We're building a small six-legged walking robot for volunteer search teams. They want to send a camera into collapsed sheds, under buildings and along snowy gullies before a person goes in. The operator drives it with a 2.4 GHz gamepad and watches through 5.8 GHz video goggles, which the teams already own. We need the first units in their hands soon, then about 30 a year, built to order. It's a middle-priced tool: not a toy, but a volunteer group has to be able to afford it.

It has to walk through a gap 450 mm wide and 350 mm high, whatever the head is doing, and pass over loose stones 30 mm high between its feet. Keep it under 1.5 kg. The camera should turn 40° to each side and look 20° up and down from level, with its own white light. Record the video on a card that comes out without opening anything. I want ten minutes of walking on a charge. The pack is 7.4 V like our other kit, and it must charge overnight from a USB-C supply or from the 12 V lead in the van, which ends in an XT60 plug. One switch must cut every drive. It will meet wet snow and knocks, but never go under water. People will pick it up by whatever they get hold of, and it should be easy to spot in the dark and in snow.

We have filament printers, a soldering bench and a small machine shop. Outside suppliers do milling, turning, sheet metal, laser cutting, resin and powder printing, moulding, casting, circuit boards and coatings. Volunteers will do their own repairs, so use hobby parts they can buy again, and let a broken leg or head come off without stripping the whole machine.

# The design

**What the brief asks of the legs**

At 1.5 kg the robot weighs 14.7 N. The load cases are walking, a short stand on three feet, a jammed servo, and a person lifting the robot by its head, a body bar or a leg. Thirty a year doesn't pay for moulds, so most special shapes are filament prints and the drives are bought.

**Decisions**

1. **Six legs, five feet down.** Each leg has a swing, a lift and a knee, so a foot can follow a straight line without skidding. With four legs, lifting one leaves a diagonal pair with nearly all the weight. At 1.5 kg that is 7.4 N × 30 mm = 0.22 N m at a joint. Stepping three of six legs at once puts half the weight on one middle foot: 7.4 N × 21 mm = 0.155 N m. Moving one foot at a time is the lightest duty, and it needs no balance sensor.

2. **Micro servos in the legs.** They measure 23 × 12 mm, weigh 13.8 g and stall at 0.34 N m. I allow 30% of that continuously, 0.10 N m. Feet stand 19 mm outside their lift axes and step 30 mm, so the lever at lift or knee stays near 30 mm. The hard moment is two feet on one side, each with about a quarter of the weight: at 1.5 kg, 3.7 N × 30 mm = 0.11 N m, just over that, but only at the end of a stride. Standard 55 g servos would have torque to spare, but 18 of them add 18 × 41 g = 740 g, half the mass limit.

3. **Every leg joint held on both sides.** The horn drives one cheek; the other turns on a hard-anodised aluminium bush, 5 mm across. A horn alone would put the leg's bending moment into the servo's small output bearing. Two identical forks, crossed back to back on one M3 screw, make a hip with its axes 47 mm apart. One print therefore serves twelve places.

4. **A tub with bolted hip mounts.** The tub is 192 × 100 mm with 1.4 mm walls. Printing the hips into it would make one broken mount cost the whole hull, so six separate mounts screw to its walls. Twelve aluminium tubes, 4 × 0.5 mm, tie the mounts together and give hands something to hold.

5. **A head that lifts off as a turret.** With the decks off, saddle, neck and head come away with four screws and four plugs. A 30 × 37 × 4 mm ball bearing carries the head, and carries the body when someone lifts the robot by the head. The pan servo's horn floats in a slot, so the servo gives only torque. Hanging the head on the servo's spline would be simpler, but would load the gearbox with every lift.

6. **Larger servos in the neck.** They stall at 1.08 N m, so 0.32 N m is available continuously. I estimate 0.2 N m at most for tilting. If the power goes off while it looks level, the tail-heavy head falls back on a printed heel, not on the servo's gears.

7. **A caged camera head.** Camera and lamp share one front plate. The 3 W lamp sits on a finned aluminium sink that reaches back to the air inlets. Printed frames hold six 4 mm rods round the head. The top pair is solid because people lift by it: at 1.6 kg, 15.7 N at the middle of one rod gives 15.7 × 119 / 4 = 467 N mm, or 74 MPa, against a yield of about 275 MPa. The recorder's card comes out through a slot in the right panel. Its end lies 1.5 mm under the panel's face, which may be hard to grip with cold fingers, so a tab of polyester film is stuck on the card and stands 10 mm out of the slot.

8. **Fused power behind one switch.** A 2.5 Ah two-cell pack feeds a 15 A fuse and a MOSFET switch. The rocker works only the switch's gate, so a small rocker can cut every drive. Walking should take about 10 A; all servos jammed take about 24 A and open the fuse. A 25 A converter makes 6 V for the servos. The XT60 inlet feeds only the charger, through a fuse and a diode, so its pins are dead.

9. **Shed water, don't seal.** The servos aren't sealed, so a gasketed tub would gain little and would trap the converter's heat. The decks lap a guttered ledge on the saddle. The end louvres rise inward at 45° behind covers, and the holes for the leg leads drain the floor. A small fan moves the tub's own air over the converter. Yellow panels and amber shin lamps help people to find the robot.

10. **Cables with slack and ties.** Each servo keeps its own lead and plug, so a servo can be changed without soldering. Leads bow over the thigh and loop at the hip. Ties in the shin, on the thigh and in the tub take a pull on the lift and knee leads before the servos' outlets do. The neck cable leaves flared mouths with a 24 mm radius, so it isn't bent over an edge.

**Making**

- Hull, mounts, legs, head and covers: PETG filament prints. Forks and thighs are laid so that the layers run along the load. Outer panels print face down for their finish.
- Shin lenses and charger window: natural, translucent PETG, printed solid.
- Body rails and cage rods: 6061-T6 tube or bar, sawn and painted.
- Pivot bushes and lamp heat sink: turned 6061-T6; the sink also gets a milled slot for the lamp's leads.
- Ring that clamps the pan bearing: laser-cut acetal.
- Servo board: four-layer FR4, varnished.
- Bought: servos, bearing, battery, power modules, camera, recorder, transmitter, lamps, fans, fasteners and the film for the card's tab.

**Assembly and service**

1. Fit inserts, fan, converter, servo board, receiver and switch to the tub, then the end covers.
2. Screw on the middle mounts and put in the side rails. Close each end with its pair of corner mounts and two end rails, and fit the swing servos.
3. Fit the battery under its strap, with fuse and power switch on top.
4. Build each leg on the bench, hang it on its swing servo, and tie and plug in its leads.
5. Build the head, then the turret, and feed the neck cable's plugs down the spout.
6. Screw on the turret, connect its four plugs through the open rear, then slide in both decks.

A leg comes off at its swing horn and pivot once its tie in the tub is cut and its leads are unplugged. For a front or middle leg the turret comes off first, because the leads run under the saddle. The turret itself needs the decks off, then its four screws and four plugs.

**Check against the brief**

- **Gap 450 × 350 mm:** met. About 365 mm across the middle shins; about 310 mm high with the head fully down and its tail up.
- **Stones 30 mm high:** to be tested. The tub clears 52 mm, but the leg leads hang to about 36 mm when the robot stands, and their loops move as it walks.
- **Under 1.5 kg:** missed. All that isn't printed comes to 0.78 kg, and I allow 0.1 kg for the cables and the servo board's parts. The prints fill 720 cm³. Thin walls print almost solid, at 1.27 g/cm³, and thick parts partly hollow, so I count 1 g/cm³, or 0.72 kg. Together that is 1.6 kg; with every print solid it would be 1.8 kg. The printed parts must lose more than 0.1 kg, or 0.3 kg in the solid case, starting with the heaviest by the slicer's figures; the thinned ones have to pass the knock tests.
- **Joint torque:** to be tested. At 1.5 kg the end of a stride takes 0.11 N m, just over the continuous figure. Over a whole stride the lever runs from about 10 to 30 mm, 21 mm in root mean square, and 3.7 N × 21 mm = 0.078 N m. At the present 1.6 kg the two figures are 0.12 and 0.082 N m. If the servos still run hot at full weight, the step must shorten to 20 mm, for a third less speed.
- **View:** met. Pan ±45°; tilt 28° up and 22° down from level.
- **Ten minutes of walking:** to be tested. 2.5 Ah / 10 A = 15 minutes.
- **7.4 V pack, USB-C and 12 V XT60 charging:** met. At 1 A a charge takes 2.5 hours plus the slow finish.
- **One switch for every drive:** met, but the legs have no brakes, so the robot sinks when it is switched off.
- **Card without opening the head:** to be tested. The slot is open and the card's tab stands 10 mm out of it. The tab has to be tried with wet gloves, and for catching on rubble. Only 2.5 mm of its length sticks to the card, so the glue's hold has to be tried too, cold and wet.
- **White light, gamepad and goggles:** met, with a 3 W lamp, a 2.4 GHz receiver and a 5.8 GHz transmitter. The radios' range under rubble and snow isn't shown and has to be measured before release.
- **Easy to spot:** to be tested in the dark and in snow.
- **Repairs by volunteers:** partly met. Servos, battery and modules are hobby parts. The servo board is our own, so we stock it as a ready-to-fit spare, programmed and varnished. Easy removal is missed for a front or middle leg, which needs the turret off. Those legs' leads need plugs and ties within reach once a deck is off; their route has to be worked out.
- **Wet snow, knocks and lifting:** to be tested, as is the tub's temperature. The XT60 inlet opens upward, so it needs a cap. Lifting by one foot can put up to 15.7 N × 83 mm = 1.3 N m on the knee, far over the servo's 0.34 N m stall, and drive its gears backwards. Their strength has to be worked out; if it falls short, the leg horns need a slipping clutch.
- **Price:** not costed. Parts, outside work and print hours have to be priced before release.
- **First units soon, then 30 a year:** not shown. Print hours and suppliers' delivery times have to be added up.

The main trade-off is speed. Moving one foot at a time gains 3 mm a beat; at 0.22 s a beat that is only about 14 mm/s, or 9 mm/s if the step must shorten to 20 mm. At 14 mm/s, ten minutes cover only about 8 m, there and back together; we must ask the teams whether that is enough. Faster beats need trying on the real robot. Standing on three feet is for moments only.

The model below still lacks three changes, and all of them hold up its release: the lighter prints, the new lead route for the front and middle legs, and the inlet's cap.

design.py (build123d, millimetres) builds the pieces and their assembly, and ends with product, the parts list, where each made piece names the folder of its shop programs. Its other words: bodies: what moves as one, the first standing still; joins: how the copies of a body hold; joints: a tree, each at 0 in the pose drawn; stops: copies that meet at the end of a range; cables: drawn only; order: each copy with the way it comes from, and how far; show: about six seconds of the product at work; yearly: how many are made in a year; spec: the ratings, loads, sizes and flows of such a product; drives: what moves each axis; tools: tool points with their payload. Part 1 of 4:

FILE: design.py
"""A printed six-legged search robot with a caged pan-and-tilt camera head."""
import math
from functools import cache
from types import SimpleNamespace as Sizes

from build123d import *


# ---------------------------------------------------------------- fits and screws
FIT = 0.2  # play a side in a printed pocket
LEAD = 0.4  # lead-in chamfer
SMALL = Sizes(d=2.2, pilot=1.9, clear=2.5, head=4.8)  # thread-forming screw 2.2
LARGE = Sizes(d=2.9, pilot=2.5, clear=3.3, head=6.2)  # thread-forming screw 2.9
TINY = Sizes(d=1.7, pilot=1.5, clear=1.9, head=3.6)  # thread-forming screw 1.7
INSERT_D, INSERT_L, DECK_INSERT_L = 4, 3, 4  # heat-set inserts M3
BUSH_D, BUSH_BORE, BUSH_L, BUSH_EDGE = 5, 3.2, 5, 0.3  # idler pivot
PIVOT_HOLE = 5.3
ROD_D, ROD_WALL, ROD_HOLE, ROD_SEAT, ROD_PLAY = 4, 0.5, 4.3, 6, 0.8
PLUG_D, PLUG_L = 5, 10  # the set screw behind a lower rod
TIE_W, TIE_T, TIE_HEAD, TIE_HEAD_H = 2.5, 1, 4.5, 3.5  # cable tie 2.5 x 100: its strap and its square head
EYE_BAR, EYE_GAP = (2.1, 5.5), 1.5  # the bar that a tie goes round
SLEEVE_D, KNEE_LEAD_D, SERVO_LEAD_D, NECK_CABLE_D, POWER_WIRE_D, RAIL_WIRE_D = 4.5, 3, 2.6, 6.5, 3, 3.6
SERVO_PLUG = (7.9, 2.7)  # JR servo plug, three pins at 2.54

# ---------------------------------------------------------------- servos
# A joint's z is the shaft; x runs along the case; the levels are measured from the link's middle.
MICRO = Sizes(length=22.8, width=12.2, mid=5, ear_length=32.4, ear_width=12.2, ear_holes=[(-9, 0), (19, 0)], ear_screw=SMALL,
              bottom=-14, seat=5.4, ear_top=7.4, top=10.5, hump_top=13.2, hump_d=11.6, spline_top=17, spline_d=4.8, teeth=20, thread=2,
              cheek_in=15, cheek_out=19, back=-18, idler_in=-18.5, idler_out=-22.5, lead_z=-11,
              hub_d=7, tip_d=4.6, arm=14, arm_cut=False, arm_t=1.6, horn_h=4.5, horn_holes=[7, 12.5], horn_screw=TINY, horn_pad=1.2)
STANDARD = Sizes(length=40.4, width=20, mid=10, ear_length=54, ear_width=18, ear_holes=[(x, y) for x in (-14.2, 34.2) for y in (-5, 5)], ear_screw=LARGE,
                 bottom=-18.5, seat=8.4, ear_top=11, top=18, hump_top=19.5, hump_d=14, spline_top=22.3, spline_d=5.9, teeth=25, thread=3,
                 cheek_in=22.5, cheek_out=26.5, back=-22, idler_in=-22.5, idler_out=-26.5, lead_z=-14,
                 hub_d=11, tip_d=9, arm=19, arm_cut=True, arm_t=2, horn_h=6.5, horn_holes=[14], horn_screw=SMALL, horn_pad=2.6)
PAN_HORN = Sizes(**{**vars(STANDARD), "arm": 12.5, "horn_holes": []})  # the same horn, cut shorter
GEAR_PIN = (21, 2.4, 7)  # a standard servo's gear pin in its cover: x, diameter, and that of its boss
LEAD_BOOT, EAR_RIB = (3, 6, 4), (1.6, 2)  # its lead's boot (length, width, height) and the rib on each ear (width, height)
HORN_SINK = 1  # the centre screw's head lies this deep in the horn

# ---------------------------------------------------------------- legs
LIFT_Z = 67  # hip lift axes above the floor
CORNER_HIP, MIDDLE_HIP = (107, 58.5), (0, 72.5)
FORK_W, FORK_REACH, FORK_BAR, FORK_NOTCH, FORK_CHAMFER = 11, 19.5, 5, 1, 3
FORK_MID = (MICRO.cheek_out + MICRO.idler_out) / 2
HIP_L = 2 * (FORK_REACH + FORK_BAR - FORK_NOTCH)  # swing axis to lift axis
SWING_Z = LIFT_Z - FORK_MID
LINK_END, LINK_HALF = -11.5, 7.5  # a link's end behind its servo, and half its depth
KNEE, KNEE_R, KNEE_HORN = (41, -10), 6.3, 127  # in the thigh; the horn's angle
WEB_X, WEB_T, CHEEK_BEND = 22, 4, 32
CHEEK_BLEND, WEB_SHOULDER, WEB_EDGE = 6, 2.5, 2  # the cheek's bend is round; the web's back corners and its upper front edge are bevelled
HEEL = [(LINK_END, -3.6), (-2.5, -LINK_HALF)]  # the folded shin lies along this face of the thigh
SHIN_FACE = MICRO.width / 2
SHIN_BEND, SHIN_CALF = (29, SHIN_FACE), (44, -6.5)  # the lamp's face lies between these
SHIN_END, SHIN_END_WALL = -12.8, 1.4  # 1.3 longer than a thigh's end, for the head of the knee lead's tie
SHIN_HAM = (33, -19.5)  # the open lower leg begins on the line from here to the calf
SHIN = [(SHIN_END, SHIN_FACE), SHIN_BEND, SHIN_CALF, (66, -52), (64.5, -55), (60, -55.5), (56.5, -52), SHIN_HAM, (21, -LINK_HALF), (SHIN_END + 2, -LINK_HALF), (SHIN_END, 2 - LINK_HALF)]
SHIN_WINDOW = [(34.5, -17.5), (40, -11.5), (44, -11.5), (58, -40.5), (53, -43.2)]
SHIN_STEP, SHIN_TAPER = 1.2, (48, 3.5)  # the lower leg is narrower by a step on the horn's side, and after this length by so much
TOE, TOE_Z, TOE_R, TOE_W = (62.5, -55), -7.3, 3, 9
LENS_L, LENS_W, LENS_R, LENS_SINK, LENS_RISE, LENS_ALONG = 13, 18, 4.5, 1, 2, 10.5
LED_SEAT = 7  # the lamp's flange lies this deep
LAMP_WAY = (-4, -15.2, 2)  # the lamp lead's groove behind the servo: y, z, width
SHIN_EDGE, TIE_BAY = 0.6, 8.5  # the width of the bay above the knee servo, where its lead is tied
LIFT_TIE, LIFT_BAR = (-9.7, 3.6), (2.1, 3.2)  # where the lift servo's lead is tied to the thigh, and the bar that the tie goes round
# name, hip, hand (1 right), heading, shin's angle, thigh's angle (None: the foot is on the floor)
STANCE = [("right front", (1, CORNER_HIP), 1, -46, -54, None), ("right middle", (0, MIDDLE_HIP), 1, -84, -51, None), ("right rear", (-1, CORNER_HIP), 1, -128, -53, None),
          ("left front", (1, CORNER_HIP), -1, 43, -51, 53), ("left middle", (0, MIDDLE_HIP), -1, 81, -58, None), ("left rear", (-1, CORNER_HIP), -1, 126, -52, None)]
FOOT_REACH, STEP, STEP_HEIGHT, WAVE = 19, 30, 20, (2, 4, 0, 5, 1, 3)  # from the lift axis; the legs step in this order
SWING_RANGE, THIGH_RANGE, KNEE_RANGE = 45, (-10, 116), (-149, -35)  # a knee folds fully only with its thigh raised; lower down, the shin meets the hip

# ---------------------------------------------------------------- body
TUB_X, TUB_Y, TUB_Z, TUB_TOP, TUB_WALL = 96, 50, 52, 91.6, 1.4
FLOOR_Z = TUB_Z + TUB_WALL
DECK_T, DECK_LAP, DECK_R = 2.4, 0.5, 3
DECK_Z = TUB_TOP + DECK_T
SADDLE_X = (-45.5, 34)
DECK_SCREW_Y, FRONT_DECK_X, SADDLE_SCREW_X, REAR_DECK_X, BOSS_D = 44.5, (39, 90.5), (-40, 28.5), (-90.5, -51), 8
DECK_SKIN, DECK_RIM, DECK_EDGE = 1.4, (4, 10), 0.8  # the decks are dished underneath
# Under each seam the saddle has a ledge with a gutter, which runs out over the tub's walls; the deck lies on the gutter's dam.
SEAM = Sizes(lap=5, floor=0.8, dam=1, top=1.4, screw=2.9, rim=2.5)
RIM_DEPTH, MOUNT_BOSS = 4, 7  # inside the tub, behind the hip mounts
RAIL_Y, RAIL_X, RAIL_Z = 59.5, 112, (57, 87)
POST_X, POST_Y, POST_R = 74, 63.5, 5  # the corner mount's post for the side rails
LUG_X, LUG_Y = (108, 116.5), 38  # its lug for the end rails
POST_WAIST, POST_WAIST_Z, POST_LOBE = 1.4, (62, 82), (5.5, 1.8)  # the post is waisted between the rails, and has a lobe on the tub's wall
# Post and lug are hollow toward the tub, below and above their screws; the swing servo's ear posts are solid.
HOLLOW_W, HOLLOW_DEPTH, POST_HOLLOW_Z, LUG_HOLLOW_Z = 7.5, 5.5, ((53, 66), (76, 89.5)), ((61, 67), (75, 83))
MOUNT_HALF, MOUNT_FLANGE, FLANGE_X = 10, 3, 19.5
CORNER_SCREW, FOOT_SCREW_Z, MIDDLE_SCREW = (79.5, 71), 71, (15, 79)  # x, z
HEEL_SCREW_Z = 57.5  # a middle mount's third screw, behind its servo
COVER_Y, COVER_Z, COVER_DEPTH, COVER_CHAMFER, COVER_EDGE, COVER_SCREW = 39, (53, 89), 10, 4, 2.2, (33, 63)
CORNER_WAY, MIDDLE_WAY, WAY_D, WAY_L = (86.8, 31), (16.5, 60), 8, 14  # where the legs' leads come in; their plugs pass
CORNER_TIE_Z, MIDDLE_TIE_Z = 69.5, 66
SWING_NOTCH = (112.5, 46.5, 56)  # the swing lead's notch in a corner mount
SWITCH_Z, SWITCH_HOLE, SWITCH_WINDOW, SWITCH_ROOM = 72, (12.9, 19.2), (22, 24), (17, 5.6)  # KCD1 rocker cut-out, and the rear cover's window and notch for it
BATTERY, BATTERY_X = (37, 69, 19), 62  # two 18650 cells
STRAP_Y, STRAP_W, STRAP_T, STRAP_POST = 39, 14, 2.4, 6.4
FUSE_X, POWER_SWITCH_X = 9, -10  # on the strap, from its middle
BOARD, BOARD_R, BOARD_X, BOARD_Z, BOARD_HOLES = (64, 80, 1.6), 2, -51, 58, (56, 72)
CORNER_SINK, FOOT_T, COVER_SINK, CHARGER_SINK, PCB_T = 10.5, 3, 5, 1.4, 1.6
# sockets on the servo board (x, y from its middle); the legs in the order front, middle, rear, each with swing, lift, knee and lamp
LEG_SOCKET_X, LEG_SOCKET_Y, LEG_PLUG_X = (16.6, -16.6, 0), 32.5, (-6.5, -2.8, 0.9, 5)
POWER_SOCKET, RECEIVER_SOCKET, FAN_SOCKET = (26.9, -16), (27.5, 11), (27.5, -3)
XT60_PITCH, XT60_MATED = 7.2, 26.5  # the 6 V inlet's pins, and the height of its plug's solder cups above the board
PAN_SOCKET, TILT_SOCKET, HEAD_SOCKET, CHARGE_SOCKET, BATTERY_TERMINAL = (-8.5, 18), (-12.5, 18), (-18, 18), (-27, 13.5), (-25.5, -13)
# bought modules: length, width, height of their parts, distance of their two holes
CONVERTER, FUSE_HOLDER, POWER_SWITCH, RECEIVER = (50, 23, 10.4, 45), (40, 14, 10, 34), (40, 18, 4, 34), (44, 18, 3.5, 38)
TRANSMITTER, HEAD_MODULE, CHARGER = (28, 27, 7, 22), (30, 18, 6, 25), (21, 28, 3.2, 17)
CONVERTER_AT, CONVERTER_Z, CONVERTER_FINS, RECEIVER_Z = (8, -23.5), 76, 7, 73
RECEIVER_WAY = (7, 19)  # a six-way JST XH plug passes
TUB_FAN, TUB_FAN_AT = Sizes(side=25, t=6, pitch=20, bore=23, hub=12, hole=LARGE.pilot, corner=2.5), (2.5, CONVERTER_AT[1])  # 25 mm fan under the converter
TUB_FAN_Z = 58  # it stands on posts over a closed floor, and draws the tub's own air
# Louvres high in the end walls, under the covers; they rise inward at 45 degrees, so that water runs back out.
LOUVRE = Sizes(y=27.5, width=9, z=(76.5, 81.5), height=3, depth=3.8, frame=1.4)
CHARGER_AT, CHARGER_BOX, CHARGER_WALL, WINDOW = (-30, -21.5), (25, 35, 11), 1.6, (14, 26, 3)
CHARGER_Z, USB = 96.4, (8.9, 3.2)  # USB-C receptacle
CHARGER_WAY, CHARGER_WAY_D, CHARGER_CURB = (CHARGER_AT[0], CHARGER_AT[1] + 10), 5, 1.6  # its lead's hole has a curb against water on the saddle
SOCKET_AT, SOCKET, SOCKET_BOX = (-11, 39), (15.5, 8, 15), (26, 13, 6)  # XT60
SOCKET_Z = DECK_Z + SOCKET_BOX[2] + 0.4
KEEPER_T, KEEPER_PITCH = 2, 21  # the keeper under the socket
SPOUT_AT, SPOUT_ANGLE, SPOUT_L, SPOUT_W = (-22, 19), 33, 26, 11
NECK_WAY = (8.4, 7.2, 2.4)  # width, height, corner: the neck cable's two plugs pass one after the other
GLAND_TIE, SPOUT_TIE = 4.5, 20  # its two ties lie so far behind the roots of gland and spout
BELL_R, BELL_ANGLE = 24, 16  # the cable rolls on this radius in the mouths of gland and spout, which open by this angle a side

# ---------------------------------------------------------------- neck
PAN_X, TABLE_D, TABLE_T, TILT_Z = 21, 70, 14, 131.5
TABLE_Z, TABLE_WALL, TABLE_SKIN, TABLE_RIB = DECK_Z + 0.4, 2, 2.2, 4
BEARING, BEARING_RACE, BEARING_Z, BEARING_PLAY = (30, 37, 4), 1.1, TUB_TOP + 2, 0.1  # ball bearing 6706 of the pan axis: bore, outside, width
BEARING_TOP = BEARING_Z + BEARING[2]
# Its printed seats are slip fits that only centre it; screws clamp both rings by their faces, so that neither creeps.
HOUSING_WALL, CLAMP_GAP, RING_OD, RING_T = 2.4, 0.2, 52, 1.5  # its seat on the saddle and the ring that holds it down
RING_ID = BEARING[1] - 2 * BEARING_RACE
HUB_FLANGE, HUB_PILOT, HUB_TOP, HUB_SINK, HORN_FLOAT = 1.6, 28, 103.6, 2.4, 1  # the hub in its bore
PAN_Z = TUB_TOP - 2 * FIT - STANDARD.top
PAN_CRADLE, PAN_SCREW_R, PAN_SCREW_ANGLES, PAN_BOSS, PAN_BOSS_L = (56.4, 25.2), 22.5, (60, 120, 240, 300), 6.4, 12  # the bosses cover their screws' points
HUB_SCREW_R, HUB_SCREW_ANGLES = 10.3, (70, 180, 290)  # uneven, so that the turntable fits one way only
NECK_FOOT, NECK_R = 19, 9
TILT_POSE, PAN_RANGE, TILT_RANGE = 3, 45, 25
TILT_STOP, STOP_X, STOP_Y = 27, (-14, -6), 16  # the head falls back on this heel when the power is off
CRADLE_LIP = (4.5, 2.4, 8)  # length, thickness, and the y where it ends
CRADLE_X, CRADLE_SCREWS = (-18.5, 38.5), [(x, y) for x in (-14.4, 34.4) for y in (6, 15)]

# ---------------------------------------------------------------- head (origin on the tilt axis; outlines are x, z)
SHELL_Y, SHELL_WALL, PANEL_BOSS, FRAME_BOSS = 25, 1.2, 5.5, 7
SHELL_TOP, SHELL_BOTTOM, SHELL_STEP, SHELL_BACK, SHELL_NOSE, FACE_X = 135.5, 17, 57.5, -128, 61, 50
SHELL_BROW = [(41.5, SHELL_TOP), (SHELL_NOSE, 116)]
SHELL_CHIN = [(SHELL_NOSE, 37), (41, SHELL_BOTTOM), (-22.5, SHELL_BOTTOM), (-63, SHELL_STEP)]
SHELL_REAR = [(-109.5, SHELL_STEP), (SHELL_BACK, 76), (SHELL_BACK, 118), (-110.5, SHELL_TOP)]
SHELL = [*SHELL_BROW, (SHELL_NOSE, 110), (FACE_X, 99), (FACE_X, 51), (SHELL_NOSE, 40), *SHELL_CHIN, *SHELL_REAR]
PANEL = [(-116, 117), (-108, 125), (25, 125), (41, 109), (41, 45), (24.5, 28.5), (-19.5, 28.5), (-57, 68.5), (-108.5, 68.5), (-116, 76)]
PANEL_T, PANEL_SKIN, PANEL_LAP, PANEL_SINK, PANEL_EDGE = 4, 1.2, 3, 2, 1.5
PANEL_SCREWS = [(-93, 116.5, 90), (-43.5, 116.5, 90), (6, 116.5, 90), (30.5, 81.5, 0), (26, 43.5, -45), (-21.5, 43.5, 225), (-43.5, 65.5, 225), (-93, 77, -90)]  # x, z, way to the rim
NAME_PLATE, NAME_PLATE_AT = (47, 15.5, 1), (-68.5, 97)
VENT_AT, VENT, VENT_T, VENT_CHAMFER, VENT_PITCH, VENT_SINK, VENT_HOLE = (-4, 83), 54, 3, 6.5, 40, 1.2, 38
CHEVRON, CHEVRON_W, CHEVRON_X, CHEVRON_EDGE = [(-7, 16), (0, 9), (0, -9), (-7, -16)], 2.6, (-8, 4.5, 17), 0.5
VENT_DISH = 1.4  # behind the slots
RECORDER_AT, PORT_PAD, PORT_BEVEL, CARD, BUTTON_PITCH, BUTTON_D = (3, 46.5), (26, 12), 2, (15, 4), 12, 4.6
RECORDER, RECORDER_PITCH, RECORDER_Y, CARD_SOCKET, CARD_OUT = 25, 20, -12, (14, 15, 1.9), 3  # a 25 x 25 recorder board with its microSD socket
CARD_TAB = (10, 14, 0.3)  # the card's pull tab: width, length, thickness; it stands 10 out of the right panel
RECORDER_Z = RECORDER_AT[1] - CARD_SOCKET[2] / 2 - PCB_T
BUTTON = (6, 3.6, 3.5, 9.5)  # tact switch: side, body, plunger's diameter, height
CARRIER_W, CARRIER_T, CARRIER_Z, CARRIER_RAIL, CARRIER_SCREW_Z = 26, 6, (34, 51.5), (6, 6.5), 37.5
FRAME_IN, FRAME_OUT, FRAME_GAP = SHELL_Y + FIT, 27.6, 0.2
CHIN_Z = 13.6
CHIN = [(-25, CHIN_Z), (42, CHIN_Z), (66, 37.5), (66, 46), (58, 46), (40, 27.5), (-20, 27.5), (-25, 32.5), (-32, 32.5), (-38.5, 26)]
BROW = [(28, 139), (28, 128.5), (30, 126), (39, 125.5), (56, 108.5), (58, 105.5), (66, 105.5), (66, 115), (42, 139)]
FAN_X = -131.2
REAR = [(-102, 139), (-115, 139), (FAN_X, 122.5), (FAN_X, 71), (-114.5, 54), (-100, 54), (-100, 61), (-105, 66.5), (-110, 66.5), (-118, 74.5), (-118, 80), (-120, 82),
        (-120, 112), (-118, 114), (-118, 118), (-109.5, 126.5), (-105, 126.5), (-102, 129.5)]
CHIN_SCREWS, BROW_SCREWS = [(-27.5, 27.7), (-5, 22.5), (23, 22.5), (54.5, 36)], [(32, 131.5), (46.5, 125), (57, 115)]
REAR_SCREWS, GUIDE_SCREW = [(-109.5, 131.5), (-124, 116.5), (-124, 77.5), (-109, 63)], (-56, 56.5)
GUIDE_AT, GUIDE_LOBE, GUIDE_PLATE, GLAND_AT, GLAND_Y, GLAND_D, GLAND_L = (-57, 55), 13, (31, 4, 40), (-53, 47.5), 13, 13, 13
GLAND_ANGLE = 205  # the gland leans aft on its plate, so that the neck cable leaves it in a wide bow
CAGE_Y, CAGE_SOCKET, CAGE_SOCKET_L = 32, 8.6, 13
TOP_ROD_X, TOP_ROD_Z, FRONT_ROD_X, FRONT_ROD_Z = (-97, 22), 144, 64, (51, 100)  # from socket mouth to socket mouth
LOW_ROD_AT, LOW_ROD_ANGLE, LOW_ROD_SPAN, LOW_SOCKET_L, LOW_ROD_BLEND = (-44, 26), 156, 58.5, 17, 23.5
CHIN_LAMP_Y, CHIN_LAMP, CHIN_LAMP_X, CHIN_ARM, CHIN_LED = 28.5, 17, (69, 80), 14, 10
CHIN_LED_FLANGE, CHIN_LED_ROOM = (11, 2), (8.6, 16)  # the lamp's flange, and the room for its legs
CHIN_LAMP_Z = CHIN_Z + CHIN_LAMP / 2
CHIN_WAY, CHIN_WAY_D = [(68, CHIN_LAMP_Y, CHIN_LAMP_Z), (38, 17, 23)], 2.6
CHIN_WINDOW = (52, 20, 4, (9, -9))  # in its floor, beside the cradle: length, width, corner, place
FACE_T, FACE_Y, FACE_SCREWS = 3, 23, [(y, z) for y in (-18, 18) for z in (57, 93)]
SPOT_Z, SPOT_X, BARREL_D, BEZEL_D, BEZEL_L, SPOT_D, SPOT_L, SPOT_LENS = 91, 79, 25, 28, 10, 20, 14, 18
SINK_FLANGE, SINK_FLANGE_T, SINK_TAIL, SINK_CORE, SINK_EDGE = 22.5, 1.5, 18, 7, 0.4
SINK_SLOT, SINK_SLOT_R, STAR_NOTCH = 3, 7.5, (3.2, 19)  # the lamp's leads lie in a slot under one notch of its star
SINK_ROOT, SINK_FIN, SINK_GAP, SINK_FINS = 2, 1, 2, 11
SINK_WAIST, SINK_WAIST_Z = 10, (6, 12)  # the nose is waisted between two lands, which saves weight and keeps heat off the barrel
SINK_SLOT_END = -SINK_ROOT - SINK_GAP - SINK_FIN  # it runs out in the second groove
SINK_TAIL_L = SINK_ROOT + SINK_FINS * (SINK_FIN + SINK_GAP)
CAMERA_Z, CAMERA, CAMERA_L, CAMERA_LENS, CAMERA_X = 65, 14, 10.5, 12, 68
CAMERA_SCREW_X, CAMERA_SCREW_Y, CAMERA_THREAD_L = 5.4, 10.5, 3.2  # the camera's two M2 side screws
FAN, FAN_Z = Sizes(side=40, t=10, pitch=32, bore=37, hub=17, hole=LARGE.clear, corner=3.5), 97  # 40 mm fan
FAN_LEAD_D, FAN_WAY, FAN_TIE_X, FAN_BAR = 2.4, (3.2, 23), -119, (1.6, 3.2)  # its lead's notch beside it (width, and the y where it ends), and the bar that the lead is tied to
TRANSMITTER_AT, HEAD_CONVERTER_AT, LAMP_DRIVER_AT, HEAD_WALL_X = (-96, 97), (-63, 106), (-63, 86), -44
TILT_WAY, TILT_SLOT = (-21.5, 13), (6, 10.5)  # the tilt servo's lead and plug go up into the head here

X, Y, Z = Vector(1, 0, 0), Vector(0, 1, 0), Vector(0, 0, 1)
SIDES = (-1, 1)
CUT = Mode.SUBTRACT
STANDING = (Align.CENTER, Align.CENTER, Align.MIN)
HANGING = (Align.CENTER, Align.CENTER, Align.MAX)


# ================================================================ features
def way(angle):
    """The direction in the x-z plane at this angle above +x."""
    return Vector(math.cos(math.radians(angle)), 0, math.sin(math.radians(angle)))


def polar(radius, angles):
    return [(radius * way(a).X, radius * way(a).Z) for a in angles]


def block(x, y, z, mode=Mode.ADD):
    """A box between two values on each axis."""
    with Locations((sum(x) / 2, sum(y) / 2, sum(z) / 2)):
        Box(abs(x[1] - x[0]), abs(y[1] - y[0]), abs(z[1] - z[0]), mode=mode)


def about(middle, size):
    return middle - size / 2, middle + size / 2


def outline(points, radius=0, grow=0):
    with BuildSketch() as sketch:
        Polygon(*points, align=None)
        if grow:
            offset(amount=grow, kind=Kind.INTERSECTION)
        if radius:
            fillet(sketch.vertices(), radius)
    return sketch.sketch


def rounded(width, height, radius=0, at=(0, 0), bevel=0):
    with BuildSketch() as sketch:
        with Locations(at):
            RectangleRounded(width, height, radius) if radius else Rectangle(width, height)
        if bevel:
            chamfer(sketch.vertices(), bevel)
    return sketch.sketch


def pad(sketch, axis, span, mode=Mode.ADD, taper=0):
    """A sketch extruded along an axis from span[0] to span[1]; its coordinates are the two other axes."""
    plane, along = {"x": (Plane.YZ, X), "y": (Plane.XZ, Y), "z": (Plane.XY, Z)}[axis]
    faces = (Pos(along * span[0]) * plane.location * sketch).faces()
    direction = along if span[1] > span[0] else -along
    extrude([f if f.normal_at().dot(direction) > 0 else -f for f in faces], amount=abs(span[1] - span[0]), taper=taper, mode=mode)


def turned(profile, at=(0, 0, 0), along=Z, mode=Mode.ADD):
    """A profile (radius, height) revolved about a line."""
    plane = Plane(Vector(at), z_dir=along)
    revolve(plane.location * Plane.XZ.location * outline(profile), Axis(plane.origin, plane.z_dir), mode=mode)


def boss(at, along, d, length, edge=0, mode=Mode.ADD):
    rim = [(d / 2, length - edge), (d / 2 - edge, length)] if edge else [(d / 2, length)]
    turned([(0, 0), (d / 2, 0), *rim, (0, length)], at, along, mode)


def bore(at, along, d, depth, lead=LEAD):
    """A hole with a lead-in at its mouth."""
    mouth = [(d / 2 + lead, 0), (d / 2, lead)] if lead else [(d / 2, 0)]
    turned([(0, 0), *mouth, (d / 2, depth), (0, depth)], at, along, CUT)


def pilot(at, along, screw, depth):
    bore(at, along, screw.pilot, depth, (screw.d - screw.pilot) / 2)


def clearance(at, along, screw, depth, sink=0, lead=0):
    bore(at, along, screw.clear, depth, 0)
    if sink:
        bore(at, along, screw.head, sink, lead)


def neck_way(at, along, depth):
    """The neck cable's way; its width lies along y."""
    extrude(Plane(Vector(at), x_dir=Y, z_dir=along).location * rounded(*NECK_WAY), amount=depth, mode=CUT)


def bell_point(angle, r=0):
    """How far out and how far along a bell mouth's curve has come at this angle, from a way of radius r."""
    return r + BELL_R * (1 - way(angle).X), BELL_R * way(angle).Z


def bell_mouth(at, out):
    """The flared end of the neck cable's way, so that the cable isn't bent over an edge."""
    r = NECK_WAY[1] / 2 - FIT / 2
    rim = bell_point(BELL_ANGLE, r)
    plane = Plane(at - out * rim[1], z_dir=out)
    with BuildSketch() as profile:
        with BuildLine():
            ThreePointArc((r, 0), bell_point(BELL_ANGLE / 2, r), rim)
            Polyline(rim, (0, rim[1]), (0, 0), (r, 0))
        make_face()
    revolve(plane.location * Plane.XZ.location * profile.sketch, Axis(plane.origin, out), mode=CUT)


def rims(builder, axis):
    """The edges of the two end faces along an axis."""
    groups = builder.edges().group_by(axis)
    return groups[0] + groups[-1]


def seat(at, out):
    """The place of a screw whose head bears at this point and looks this way."""
    return Plane(Vector(at), z_dir=out).location


def mirrored(part):
    with BuildPart() as other:
        add(part)
        mirror(about=Plane.XZ, mode=Mode.REPLACE)
    return other.part


def spline_sketch(s, play=0):
    radii = (s.spline_d / 2 + play, s.spline_d / 2 - 0.25 + play)
    return outline([(radii[k % 2] * math.cos(k * math.pi / s.teeth), radii[k % 2] * math.sin(k * math.pi / s.teeth)) for k in range(2 * s.teeth)])


def horn_sketch(s, play=0):
    hub, tip = s.hub_d / 2 + play, s.tip_d / 2 + play
    lean = (hub - tip) / s.arm
    rise = math.sqrt(1 - lean * lean)
    with BuildSketch() as sketch:
        with BuildLine():
            root, end = [(hub * lean, k * hub * rise) for k in SIDES], [(s.arm + tip * lean, k * tip * rise) for k in SIDES]
            ThreePointArc(root[1], (-hub, 0), root[0])
            Line(root[0], end[0])
            Line(*end) if s.arm_cut else ThreePointArc(end[0], (s.arm + tip, 0), end[1])
            Line(end[1], root[1])
        make_face()
    return sketch.sketch


def horn_seat(s, joint=Location(), entry=None):
    """The pocket for a horn in a cheek, with the hole for its hub; pads inside give its screws two diameters of thread.
    A spline that stands higher than the cheek's inner face slides in along a channel, from the direction entry."""
    plane, floor = Plane(joint), s.cheek_out - s.arm_t
    if entry:
        with Locations(Plane(plane.from_local_coords((0, 0, s.cheek_in)), x_dir=entry, z_dir=plane.z_dir)):
            Box(s.hub_d + 2, s.spline_d + 2 * FIT, s.spline_top + FIT - s.cheek_in, align=(Align.MIN, Align.CENTER, Align.MIN), mode=CUT)
    for x in s.horn_holes:
        boss(plane.from_local_coords((x, 0, s.cheek_in)), -plane.z_dir, 2 * s.horn_screw.d + s.horn_pad + 0.4, s.horn_pad, s.horn_pad / 2)
    extrude(joint * Pos(0, 0, floor) * horn_sketch(s, FIT), amount=s.arm_t, mode=CUT)
    bore(plane.from_local_coords((0, 0, s.cheek_out)), -plane.z_dir, s.hub_d + 3 * FIT, s.cheek_out - s.cheek_in, 0)
    for x in s.horn_holes:
        pilot(plane.from_local_coords((x, 0, floor)), -plane.z_dir, s.horn_screw, floor - s.cheek_in + s.horn_pad)


def idler_hole(s, joint=Location()):
    plane = Plane(joint)
    bore(plane.from_local_coords((0, 0, s.idler_out)), plane.z_dir, PIVOT_HOLE, s.idler_in - s.idler_out, 0.3)


def servo_seat(s, joint=Location(), across=None, insert=True):
    """The pocket for a servo with its lead-in, the pilots for its ear screws and the hole for the idler's insert."""
    plane, across = Plane(joint), across or about(0, s.width + 2 * FIT)
    near, far = about(s.mid, s.length + 2 * FIT)
    floor, lip = s.bottom - 0.3, s.seat - LEAD
    section = outline([(near, floor), (far, floor), (far, lip), (far + LEAD, s.seat), (near - LEAD, s.seat), (near, lip)])
    extrude(joint * Pos(0, across[0], 0) * Plane.XZ.location * section, amount=across[1] - across[0], dir=plane.y_dir, mode=CUT)
    for x, y in s.ear_holes:
        pilot(plane.from_local_coords((x, y, s.seat)), -plane.z_dir, s.ear_screw, 8.2)
    if insert:
        bore(plane.from_local_coords((0, 0, s.back)), plane.z_dir, INSERT_D, floor - s.back, 0.2)


# ================================================================ standard parts
def pan_screw(d, length, head, height, point=0, dome=0.55):
    with BuildPart() as screw:
        tip = [(0.1 * d, -length), (d / 2, point - length)] if point else [(0.38 * d, -length), (d / 2, 0.12 * d - length)]
        turned([(0, -length), *tip, (d / 2, 0), (head / 2, 0), (head / 2, height * (1 - dome)), (head * 0.42, height * 0.8), (head * 0.3, height), (0, height)])
        with Locations((0, 0, height)):
            Box(head * 0.5, d * 0.22, height * 0.6, align=HANGING, mode=CUT)
            Box(d * 0.22, head * 0.5, height * 0.6, align=HANGING, mode=CUT)
    return screw.part


@cache
def make_tapping_screw(d, length):
    return pan_screw(d, length, 1.9 * d, 0.83 * d, point=0.8 * d)


@cache
def make_machine_screw(d, length):
    return pan_screw(d, length, {2: 4, 3: 5.6}[d], 0.8 * d)


@cache
def make_button_screw(length):
    with BuildPart() as screw:
        turned([(0, -length), (1.15, -length), (1.5, 0.36 - length), (1.5, 0), (2.85, 0), (2.85, 0.25), (2.6, 0.66), (1.9, 1.3), (1.3, 1.65), (0, 1.65)])
        with BuildSketch(Plane.XY.offset(0.5)):
            RegularPolygon(1, 6, major_radius=False)
        extrude(amount=2, mode=CUT)
    return screw.part


def make_nut():
    with BuildPart() as nut:
        with BuildSketch():
            RegularPolygon(2.75, 6, major_radius=False)
            Circle(1.5, mode=CUT)
        extrude(amount=2.4)
        turned([(1.5, 2.4), (2.6, 2.4), (2.2, 4), (1.5, 4)])  # the nylon ring
    return nut.part


def make_rod_plug():
    with BuildPart() as plug:
        boss((0, 0, 0), -Z, PLUG_D, PLUG_L, 0.6)
        with BuildSketch():
            RegularPolygon(1.25, 6, major_radius=False)
        extrude(amount=-3, mode=CUT)
    return plug.part


@cache
def make_cable_tie(d, bar=None, head=180):
    """A tie drawn tight round a cable along z, and round a bar (thickness, width) on its +x side; its head lies at that angle."""
    with BuildSketch() as held:
        Circle(d / 2)
        if bar:
            with BuildLine():
                near, far, half = d / 2 + 0.1, d / 2 + bar[0] + 0.3, bar[1] / 2 + 0.1
                Polyline((0, -d / 2), (near, -half), (far, -half), (far, half), (near, half), (0, d / 2), close=True)
            make_face()
    with BuildPart() as tie:
        with BuildSketch(Plane.XY.offset(-TIE_W / 2)):
            offset(held.sketch, amount=TIE_T)
            add(held.sketch, mode=CUT)
        extrude(amount=TIE_W)
        with Locations(Rot(0, 0, head)):
            block((d / 2 + TIE_T / 2, d / 2 + TIE_T / 2 + TIE_HEAD_H), about(0, TIE_HEAD), about(0, TIE_HEAD))
    return tie.part


def make_insert(length):
    with BuildPart() as insert:
        turned([(1.5, 0), (INSERT_D / 2, 0), (INSERT_D / 2, -length), (1.5, -length)])
    return insert.part


# ================================================================ bought units
def make_servo_case(s):
    near = s.mid - s.length / 2
    with BuildPart() as case:
        pad(rounded(s.length, s.width, 1, (s.mid, 0)), "z", (s.bottom, s.top))
        for z in (s.bottom + 3, s.seat - 3):  # seams of the bottom cap and the gear cover
            block(about(s.mid, s.length), about(0, s.width), about(z, 0.3), CUT)
            pad(rounded(s.length - 0.5, s.width - 0.5, 0.8, (s.mid, 0)), "z", about(z, 0.3))
        pad(rounded(s.ear_length, s.ear_width, 1.5, (s.mid, 0)), "z", (s.seat, s.ear_top))
        boss((0, 0, s.top), Z, s.hump_d, s.hump_top - s.top, 0.4)
        if s is MICRO:
            boss((s.hump_d / 2, 0, s.top), Z, 5.5, s.hump_top - s.top - 0.4)
            block((near, near + 1), about(0, 4), about(s.lead_z, 2), CUT)  # the lead's outlet
        else:
            x, pin, pin_boss = GEAR_PIN
            turned([(pin / 2, 0), (pin_boss / 2, 0), (pin_boss / 2, -0.3), (pin / 2, -0.3)], (x, 0, s.top), mode=CUT)
            pad(rounded(*LEAD_BOOT[1:], 1.5, (0, s.lead_z)), "x", (near, near - LEAD_BOOT[0]), taper=8)
            for k in SIDES:
                root, tip = s.mid + k * s.length / 2, s.mid + k * s.ear_length / 2
                pad(outline([(root, s.ear_top), (tip, s.ear_top), (root, s.ear_top + EAR_RIB[1])]), "y", about(0, EAR_RIB[0]))
        for x, y in s.ear_holes:
            clearance((x, y, s.ear_top), -Z, s.ear_screw, s.ear_top - s.seat)
        bore((0, 0, s.hump_top), -Z, s.spline_d + 0.1, 6, 0)
        bore((0, 0, s.hump_top - 6), Z, s.spline_d + 3.2, 2.05, 0)
    return case.part


def make_servo_output(s):
    with BuildPart() as output:
        boss((0, 0, s.hump_top - 6), Z, s.spline_d, 6.2)
        boss((0, 0, s.hump_top - 6), Z, s.spline_d + 3, 2)  # the last gear keeps the shaft under the cover
        pad(spline_sketch(s), "z", (s.hump_top + 0.2, s.spline_top))
        bore((0, 0, s.spline_top), -Z, s.thread, 6.5, 0)
    return output.part


def make_horn(s):
    with BuildPart() as horn:
        pad(horn_sketch(s), "z", (s.cheek_out - s.arm_t, s.cheek_out))
        boss((0, 0, s.cheek_out), -Z, s.hub_d, s.horn_h, 0.3)
        pad(spline_sketch(s, 0.02), "z", (s.hump_top, s.spline_top), CUT)
        bore((0, 0, s.cheek_out), -Z, s.thread + 0.2, s.cheek_out - s.spline_top, 0)
        bore((0, 0, s.cheek_out), -Z, 2 * s.thread + 0.4, HORN_SINK, 0)
        for x in s.horn_holes:
            clearance((x, 0, s.cheek_out), -Z, s.horn_screw, s.arm_t)
    return horn.part


def make_shin_led():
    with BuildPart() as led:
        Cylinder(1.9, 1, align=STANDING)
        Cylinder(1.5, 3.66, align=STANDING)
        with Locations((0, 0, 3.66)):
            Sphere(1.5)
        Box(3, 0.5, 4, align=HANGING)
    return led.part


def make_chin_led():
    with BuildPart() as led:
        Cylinder(CHIN_LED / 2, 13, align=STANDING)
        fillet(led.edges().sort_by(Axis.Z)[-1], 3.5)
        Cylinder(CHIN_LED_FLANGE[0] / 2, CHIN_LED_FLANGE[1], align=STANDING)
    return led.part


def make_module(size, coil=True):
    """A small bought board with two fixing holes, its chip and its coil or heat sink."""
    length, width, height, pitch = size
    room = pitch - 6
    with BuildPart() as module:
        pad(rounded(length, width, 1.5), "z", (0, PCB_T))
        if coil:
            block((-room / 2, -1), about(0, width * 0.6), (PCB_T, PCB_T + height * 0.7))
            for k in SIDES:
                boss((room / 4, k * width / 4, PCB_T), Z, min(room, width) * 0.38, height, 0.3)
        else:
            block(about(0, room), about(0, width - 3), (PCB_T, PCB_T + height))
        for k in SIDES:
            clearance((k * pitch / 2, 0, PCB_T), -Z, SMALL, PCB_T)
    return module.part


def make_servo_converter():
    """Its board is on top; the finned heat sink hangs between the posts, over the fan."""
    length, width, height, pitch = CONVERTER
    room, gap = pitch - 7, (width - CONVERTER_FINS) / (CONVERTER_FINS - 1)
    with BuildPart() as converter:
        pad(rounded(length, width, 1.5), "z", (0, PCB_T))
        block(about(0, room), about(0, width), (-height, 0))
        with Locations((0, 0, -height)), GridLocations(0, gap + 1, 1, CONVERTER_FINS - 1):
            Box(room, gap, height / 2, align=STANDING, mode=CUT)
        for k in SIDES:
            clearance((k * pitch / 2, 0, PCB_T), -Z, SMALL, PCB_T)
    return converter.part


def bearing_ring(d, wall):
    with BuildPart() as ring:
        turned([(d / 2, 0), (d / 2 + wall, 0), (d / 2 + wall, BEARING[2]), (d / 2, BEARING[2])])
    return ring.part


def make_pan_bearing_inner():
    return bearing_ring(BEARING[0], BEARING_RACE)


def make_pan_bearing_outer():
    """With its shields, which reach in to the inner ring."""
    shield = BEARING[0] / 2 + BEARING_RACE + 0.05
    with BuildPart() as ring:
        add(bearing_ring(RING_ID, BEARING_RACE))
        turned([(shield, 0.3), (RING_ID / 2, 0.3), (RING_ID / 2, BEARING[2] - 0.3), (shield, BEARING[2] - 0.3)])
    return ring.part


def make_charger():
    mouth = -CHARGER_BOX[1] / 2
    with BuildPart() as charger:
        add(make_module(CHARGER, coil=False))
        block(about(0, CHARGER[3]), (mouth, -7), (PCB_T, PCB_T + CHARGER[2]), CUT)
        pad(rounded(*USB, USB[1] / 2 - 0.1, (0, PCB_T + USB[1] / 2 - 0.1)), "y", (mouth, mouth + 8))
        pad(rounded(USB[0] - 0.8, USB[1] - 0.8, 1.1, (0, PCB_T + USB[1] / 2 - 0.1)), "y", (mouth, mouth + 6), CUT)
        block(about(0, 6.6), (mouth + 1, mouth + 7), about(PCB_T + USB[1] / 2 - 0.1, 0.7))
    return charger.part


def make_battery():
    with BuildPart() as battery:
        pad(rounded(BATTERY[0], BATTERY[2], 8, (0, BATTERY[2] / 2)), "y", about(0, BATTERY[1]))
    return battery.part


def socket_sketch(grow=0):
    """An XT60's outline: two corners are cut off as its key."""
    x, y = SOCKET[0] / 2, SOCKET[1] / 2
    return outline([(x, -y), (x, y), (2.6 - x, y), (-x, y - 2.6), (-x, 2.6 - y), (2.6 - x, -y)], 0.5, grow)


def make_power_socket():
    """The half with pins, as on any inlet; they are dead, behind a diode on the servo board."""
    with BuildPart() as socket:
        pad(socket_sketch(), "z", (0, -SOCKET[2]))
        pad(socket_sketch(-0.9), "z", (0, -7), CUT)
        for k in SIDES:
            boss((k * 3.6, 0, -7), Z, 3.5, 6, 0.5)
            boss((k * 3.6, 0, -SOCKET[2]), -Z, 4, 4)
    return socket.part


def make_main_switch():
    with BuildPart() as switch:
        Box(21, 15, 2, align=STANDING)
        Box(19, 12.7, 11, align=HANGING)
        Box(7.8, 4.8, 17.1, align=HANGING)
        pad(outline([(-8.3, 2), (8.3, 2), (8.3, 5.1), (0, 3.1), (-8.3, 3.1)]), "y", about(0, 10))
    return switch.part


def fan_holes(f, at=(0, 0)):
    return [(at[0] + i * f.pitch / 2, at[1] + k * f.pitch / 2) for i in SIDES for k in SIDES]


def make_fan(f):
    blade, reach = (f.bore - f.hub) / 2, (f.bore + f.hub) / 4
    with BuildPart() as fan:
        pad(rounded(f.side, f.side, f.corner), "z", (0, f.t))
        if f is FAN:  # the frame is waisted between its corner posts
            for k in SIDES:
                block(about(0, f.side - 15), (k * (f.side / 2 - 0.6), k * f.side), (0, f.t), CUT)
                block((k * (f.side / 2 - 0.6), k * f.side), about(0, f.side - 15), (0, f.t), CUT)
        bore((0, 0, 0), Z, f.bore, f.t, 0)
        boss((0, 0, 1), Z, f.hub, f.t - 1)
        with Locations((0, 0, 0.45 * f.t)), PolarLocations(reach - 1, 7):
            Box(blade, 0.6 * f.t, 0.8, rotation=(40, 0, 0))
        with Locations((0, 0, f.t)), PolarLocations(reach - 0.2, 8):  # finger guard
            Box(blade + 1.4, 1.4, 1.2, align=HANGING)
        for x, y in fan_holes(f):
            bore((x, y, 0), Z, f.hole, f.t, 0)
    return fan.part


def camera_body(play=0):
    """A square case whose shoulder runs into the lens at 45 degrees."""
    side, r, length = CAMERA + 2 * play, CAMERA_LENS / 2 + play, CAMERA_X - FACE_X
    with BuildPart() as body:
        Box(side, side, length, align=STANDING)
        turned([(0, 0), (r + CAMERA_L, 0), (r, CAMERA_L), (r, length), (0, length)], mode=Mode.INTERSECT)
    return body.part


def make_camera():
    r, length = CAMERA_LENS / 2, CAMERA_X - FACE_X
    with BuildPart() as camera:
        add(camera_body())
        chamfer(camera.edges().group_by(Axis.Z)[-1], 0.6)
        turned([(0, length), (r - 2, length), (r - 3.5, length - 1.2), (0, length - 0.6)], mode=CUT)
        for k in SIDES:
            bore((k * CAMERA / 2, 0, CAMERA_SCREW_X), -k * X, 2, CAMERA_THREAD_L, 0)
    return camera.part


def make_spotlight():
    with BuildPart() as spot:
        r, lens = SPOT_D / 2, SPOT_LENS / 2
        turned([(0, 0), (r, 0), (r, PCB_T), (r / 2, PCB_T), (r / 2, PCB_T + 2), (r, SPOT_L - 4), (r, SPOT_L - 2.2), (lens - 0.2, SPOT_L - 1), (lens - 0.2, SPOT_L), (lens - 3, SPOT_L + 1.2), (0, SPOT_L + 1.8)])
        with PolarLocations(STAR_NOTCH[1] / 2, 6, 30):  # the solder pads lie on the front, between these notches
            Cylinder(STAR_NOTCH[0] / 2, PCB_T, align=STANDING, mode=CUT)
    return spot.part


def make_recorder():
    """A square board with its chip, and the card standing out of its socket toward -y."""
    edge, (width, depth, height) = -RECORDER / 2, CARD_SOCKET
    with BuildPart() as recorder:
        pad(rounded(RECORDER, RECORDER, 2), "z", (0, PCB_T))
        block(about(0, width), (edge, edge + depth), (PCB_T, PCB_T + height))
        block(about(0, 11), (edge - CARD_OUT, edge), about(PCB_T + height / 2, 1))
        block(about(0, 10), about(0, 10), (-1.2, 0))
        with GridLocations(RECORDER_PITCH, RECORDER_PITCH, 2, 2):
            Cylinder(SMALL.clear / 2, PCB_T, align=STANDING, mode=CUT)
    return recorder.part


def make_card_tab():
    """A strip of film; its inner end is stuck on the card."""
    with BuildPart() as tab:
        Box(*CARD_TAB, align=STANDING)
    return tab.part


def make_recorder_button():
    side, body, plunger, height = BUTTON
    with BuildPart() as button:
        Box(side, side, body, align=STANDING)
        boss((0, 0, 0), Z, plunger, height, 0.4)
    return button.part

# ================================================================ legs
@cache
def make_hip_fork():
    """Two of these, crossed back to back, make a hip."""
    s, back = MICRO, FORK_REACH + FORK_BAR
    with BuildPart() as fork:
        with BuildSketch(Plane.XY.offset(s.idler_out)):
            Circle(FORK_W / 2)
            Rectangle(back, FORK_W, align=(Align.MIN, Align.CENTER))
        extrude(amount=s.cheek_out - s.idler_out)
        chamfer(fork.edges().filter_by(Axis.Y).group_by(Axis.X)[-1], FORK_CHAMFER)
        mouth = -FORK_W / 2
        gap = [(mouth, s.idler_in - LEAD), (mouth + 1.5, s.idler_in), (FORK_REACH - 1.5, s.idler_in), (FORK_REACH, s.idler_in + 1.5),
               (FORK_REACH, s.cheek_in - 1.5), (FORK_REACH - 1.5, s.cheek_in), (mouth + 1.5, s.cheek_in), (mouth, s.cheek_in + LEAD)]
        pad(outline(gap), "y", about(0, FORK_W), CUT)
        block((back - FORK_NOTCH, back), about(0, FORK_W), about(FORK_MID, FORK_W + 1.5 * FIT), CUT)
        bore((FORK_REACH, 0, FORK_MID), X, 3.3, FORK_BAR, 0)
        horn_seat(s, entry=-X)
        idler_hole(s)
    return fork.part


KNEE_JOINT = Pos(*KNEE) * Rot(0, 0, KNEE_HORN)


@cache
def make_left_thigh():
    s = MICRO
    with BuildPart() as thigh:
        with BuildSketch(Plane.XY.offset(s.idler_out)) as cheek:
            with BuildLine():
                upper, tip, lower = [(KNEE[0] + KNEE_R * way(a).X, KNEE[1] + KNEE_R * way(a).Z) for a in (45, -45, -124)]
                Polyline(lower, (WEB_X + WEB_T, -LINK_HALF), (WEB_X, -LINK_HALF), (WEB_X, LINK_HALF), (CHEEK_BEND, LINK_HALF), upper)
                ThreePointArc(upper, tip, lower)
            make_face()
            fillet(cheek.vertices().sort_by_distance((CHEEK_BEND, LINK_HALF, 0))[0], CHEEK_BLEND)
        extrude(amount=s.cheek_out - s.idler_out)
        chamfer(rims(thigh, Axis.Z), 0.7)
        for z, inward in ((s.cheek_out, -WEB_SHOULDER), (s.idler_out, WEB_SHOULDER)):
            pad(outline([(WEB_X, z), (WEB_X + WEB_SHOULDER, z), (WEB_X, z + inward)]), "y", about(0, 2 * LINK_HALF), CUT)
        pad(outline([*HEEL, (WEB_X, -LINK_HALF), (WEB_X, LINK_HALF), (LINK_END + 2, LINK_HALF), (LINK_END, LINK_HALF - 2)]), "z", (s.back, s.seat))
        web, end = WEB_X + WEB_T, KNEE[0] + KNEE_R
        gap = [(end, s.idler_in - LEAD), (end - 1.5, s.idler_in), (web + 0.6, s.idler_in), (web, s.idler_in + 0.6), (web, s.cheek_in - 3), (web + 3, s.cheek_in), (end - 1.5, s.cheek_in), (end, s.cheek_in + LEAD)]
        pad(outline(gap), "y", (KNEE[1] - KNEE_R - 1, LINK_HALF), CUT)
        pad(outline([(web - WEB_EDGE, LINK_HALF), (web + 1, LINK_HALF), (web + 1, LINK_HALF - WEB_EDGE - 1)]), "z", (s.idler_in + 0.6, s.cheek_in - 3), CUT)
        servo_seat(s, across=(-LINK_HALF, s.width / 2 + FIT))  # open underneath
        block((LINK_END, -6), (-2.5, LINK_HALF), about(s.lead_z, 4), CUT)  # the servo lead's way
        block((-8.2, -6), (-LINK_HALF, 0), about(s.lead_z, 4), CUT)  # the lead lies in here while the servo slides in
        tie_x, tie_y = LIFT_TIE  # the lead's tie goes round a bar beside the way
        bar = s.lead_z + SERVO_LEAD_D / 2 + FIT
        block((LINK_END, -6), about(tie_y, TIE_W + 0.7), (s.lead_z - 2.6, bar + LIFT_BAR[0] + EYE_GAP), CUT)
        block(about(tie_x, LIFT_BAR[1]), (tie_y - TIE_W, tie_y + TIE_W - 0.7), (bar, bar + LIFT_BAR[0]))
        horn_seat(s, KNEE_JOINT, entry=X)
        idler_hole(s, KNEE_JOINT)
    return thigh.part


def make_right_thigh():
    return mirrored(make_left_thigh())


LAMP_MOUTH = Vector(MICRO.mid + MICRO.length / 2 + FIT - 2, LAMP_WAY[0], LAMP_WAY[1] + 0.6)  # where the lamp's lead comes into the servo's pocket


def lens_place(hand):
    """The middle of a shin's lamp face; z looks outward."""
    along = (Vector(SHIN_CALF) - Vector(SHIN_BEND)).normalized()
    at = Vector(SHIN_BEND) + along * LENS_ALONG
    return Plane((at.X, -hand * at.Y, (MICRO.back + MICRO.seat) / 2), x_dir=(along.X, -hand * along.Y, 0), z_dir=(-along.Y, -hand * along.X, 0))


@cache
def make_left_shin():
    s, lamp = MICRO, lens_place(-1)
    groove_y, groove_z, groove = LAMP_WAY
    near, far = about(s.mid, s.length + 2 * FIT)
    with BuildPart() as shin:
        with BuildSketch(Plane.XY.offset(s.back)) as side:
            add(outline(SHIN))
            fillet(side.vertices().sort_by_distance(SHIN_BEND)[0], 8)
            add(outline(SHIN_WINDOW, 1.8), mode=CUT)
        extrude(amount=s.seat - s.back)
        chamfer(shin.faces().sort_by(Axis.Z)[0].outer_wire().edges(), SHIN_EDGE)
        length, narrower = SHIN_TAPER
        across = Vector(SHIN_CALF) - Vector(SHIN_HAM)
        with BuildSketch(Plane(SHIN_HAM, x_dir=across.cross(Z), z_dir=-across)):
            add(outline([(0, s.seat), (0, s.seat - SHIN_STEP), (length, s.seat - narrower), (length, s.seat)]))
        extrude(amount=across.length, both=True, mode=CUT)
        half = TOE_W / 2
        turned([(0, -half - 2), (1, -half - 2), (TOE_R, -half), (TOE_R, half), (1, half + 2), (0, half + 2)], (*TOE, TOE_Z))
        servo_seat(s, across=(-s.width / 2 - FIT, SHIN_FACE))
        # The leads' tie lies in a bay that is open to the shin's face; its round floor turns the strap back round them.
        wall = SHIN_END + SHIN_END_WALL
        boss((wall, 0, s.lead_z), X, TIE_BAY, near - wall, mode=CUT)
        block((wall, near), (0, SHIN_FACE), about(s.lead_z, TIE_BAY), CUT)
        slot = (KNEE_LEAD_D + 3 * FIT, SERVO_PLUG[0] + 3 * FIT)  # their plugs pass it, and the tie doesn't
        pad(rounded(*slot, 1, (0, s.lead_z)), "x", (SHIN_END, near), CUT)
        pad(rounded(slot[0] + 2 * LEAD, slot[1] + 2 * LEAD, 1 + LEAD, (0, s.lead_z)), "x", (SHIN_END, SHIN_END + LEAD), CUT, taper=45)
        extrude(lamp.offset(-LENS_SINK).location * rounded(LENS_L + 2 * FIT, LENS_W + 2 * FIT, LENS_R + FIT), amount=LENS_SINK + 1, mode=CUT)
        bore(lamp.origin - lamp.z_dir * LENS_SINK, -lamp.z_dir, 4.2, LED_SEAT - LENS_SINK)
        bore(lamp.origin, -lamp.z_dir, 3.2, LED_SEAT + 4.5, 0)
        legs = lamp.origin - lamp.z_dir * (LED_SEAT + 3)
        boss(legs, LAMP_MOUTH - legs, groove + 0.4, (LAMP_MOUTH - legs).length, mode=CUT)  # the lamp lead's way
        block((near - 2.5, far), about(groove_y, groove), (groove_z - groove / 2, s.bottom), CUT)
        block((near - 2.5, near), (groove_y - groove / 2, 0), (groove_z - groove / 2, s.lead_z), CUT)
    return shin.part


def make_right_shin():
    return mirrored(make_left_shin())


def make_shin_lens():
    with BuildPart() as lens:
        pad(rounded(LENS_L, LENS_W, LENS_R), "z", (-LENS_SINK, LENS_RISE))
        fillet(lens.edges().group_by(Axis.Z)[-1], 1.4)
    return lens.part


def make_pivot_bush():
    with BuildPart() as bush:
        r, edge = BUSH_D / 2, BUSH_EDGE
        turned([(BUSH_BORE / 2, 0), (r, 0), (r, BUSH_L - edge), (r - edge, BUSH_L), (BUSH_BORE / 2, BUSH_L)])
    return bush.part


# ================================================================ body
SWING_JOINT = Rot(0, 0, 180)  # a swing servo's case points aft
PAN_JOINT = Pos(PAN_X, 0, PAN_Z) * Rot(0, 0, 180)
DECK_HOLES = [(x, k * DECK_SCREW_Y) for x in (*FRONT_DECK_X, *SADDLE_SCREW_X, *REAR_DECK_X) for k in SIDES]
BOARD_POSTS = [(BOARD_X + i * BOARD_HOLES[0] / 2, k * BOARD_HOLES[1] / 2) for i in SIDES for k in SIDES]
FLOOR_POSTS = [(CONVERTER_AT[0] + k * CONVERTER[3] / 2, CONVERTER_AT[1]) for k in SIDES]
STRAP_Z = FLOOR_Z + BATTERY[2]
FUSE_Z = STRAP_Z + STRAP_POST
STRAP_POSTS = [(x, k * size[3] / 2) for x, size in ((FUSE_X, FUSE_HOLDER), (POWER_SWITCH_X, POWER_SWITCH)) for k in SIDES]
RECEIVER_WAY_TOP = RECEIVER_Z + RECEIVER[1] / 2 + 4
TUB_FAN_SCREWS = fan_holes(TUB_FAN, TUB_FAN_AT)[::3]
TIE_REACH = SLEEVE_D / 2 + FIT + EYE_BAR[0] + EYE_GAP  # from a tied sleeve to the wall
CORNER_TIE, MIDDLE_TIE = (TUB_X - TUB_WALL - TIE_REACH, COVER_SCREW[0], CORNER_TIE_Z), (0, TUB_Y - TUB_WALL - TIE_REACH, MIDDLE_TIE_Z)
TIE_EYES = [Plane((i * CORNER_TIE[0], k * CORNER_TIE[1], CORNER_TIE_Z), x_dir=i * X, z_dir=Z) for i in SIDES for k in SIDES] + [
    Plane((0, k * MIDDLE_TIE[1], MIDDLE_TIE_Z), x_dir=k * Y, z_dir=X) for k in SIDES]


def lead_way(at):
    """A hole in the floor for a leg's leads, with both its edges broken."""
    pad(rounded(WAY_D, WAY_L, 2, at), "z", (TUB_Z, FLOOR_Z), CUT)
    for face, inward in ((TUB_Z, LEAD), (FLOOR_Z, -LEAD)):
        pad(rounded(WAY_D + 2 * LEAD, WAY_L + 2 * LEAD, 2 + LEAD, at), "z", (face, face + inward), CUT, taper=45)


def louvres(i, k):
    """A block of them on the end wall i, on the side k."""
    face, wall, back = (i * (TUB_X - t) for t in (0, TUB_WALL, LOUVRE.depth))
    low, high = LOUVRE.z[0] - 1, LOUVRE.z[-1] + LOUVRE.height + LOUVRE.depth + LOUVRE.frame
    pad(outline([(wall, low), (back, low + LOUVRE.depth - TUB_WALL), (back, high), (wall, high)]), "y", about(k * LOUVRE.y, LOUVRE.width + 2 * LOUVRE.frame))
    for z in LOUVRE.z:
        pad(outline([(face, z), (back, z + LOUVRE.depth), (back, z + LOUVRE.depth + LOUVRE.height), (face, z + LOUVRE.height)]), "y", about(k * LOUVRE.y, LOUVRE.width), CUT)
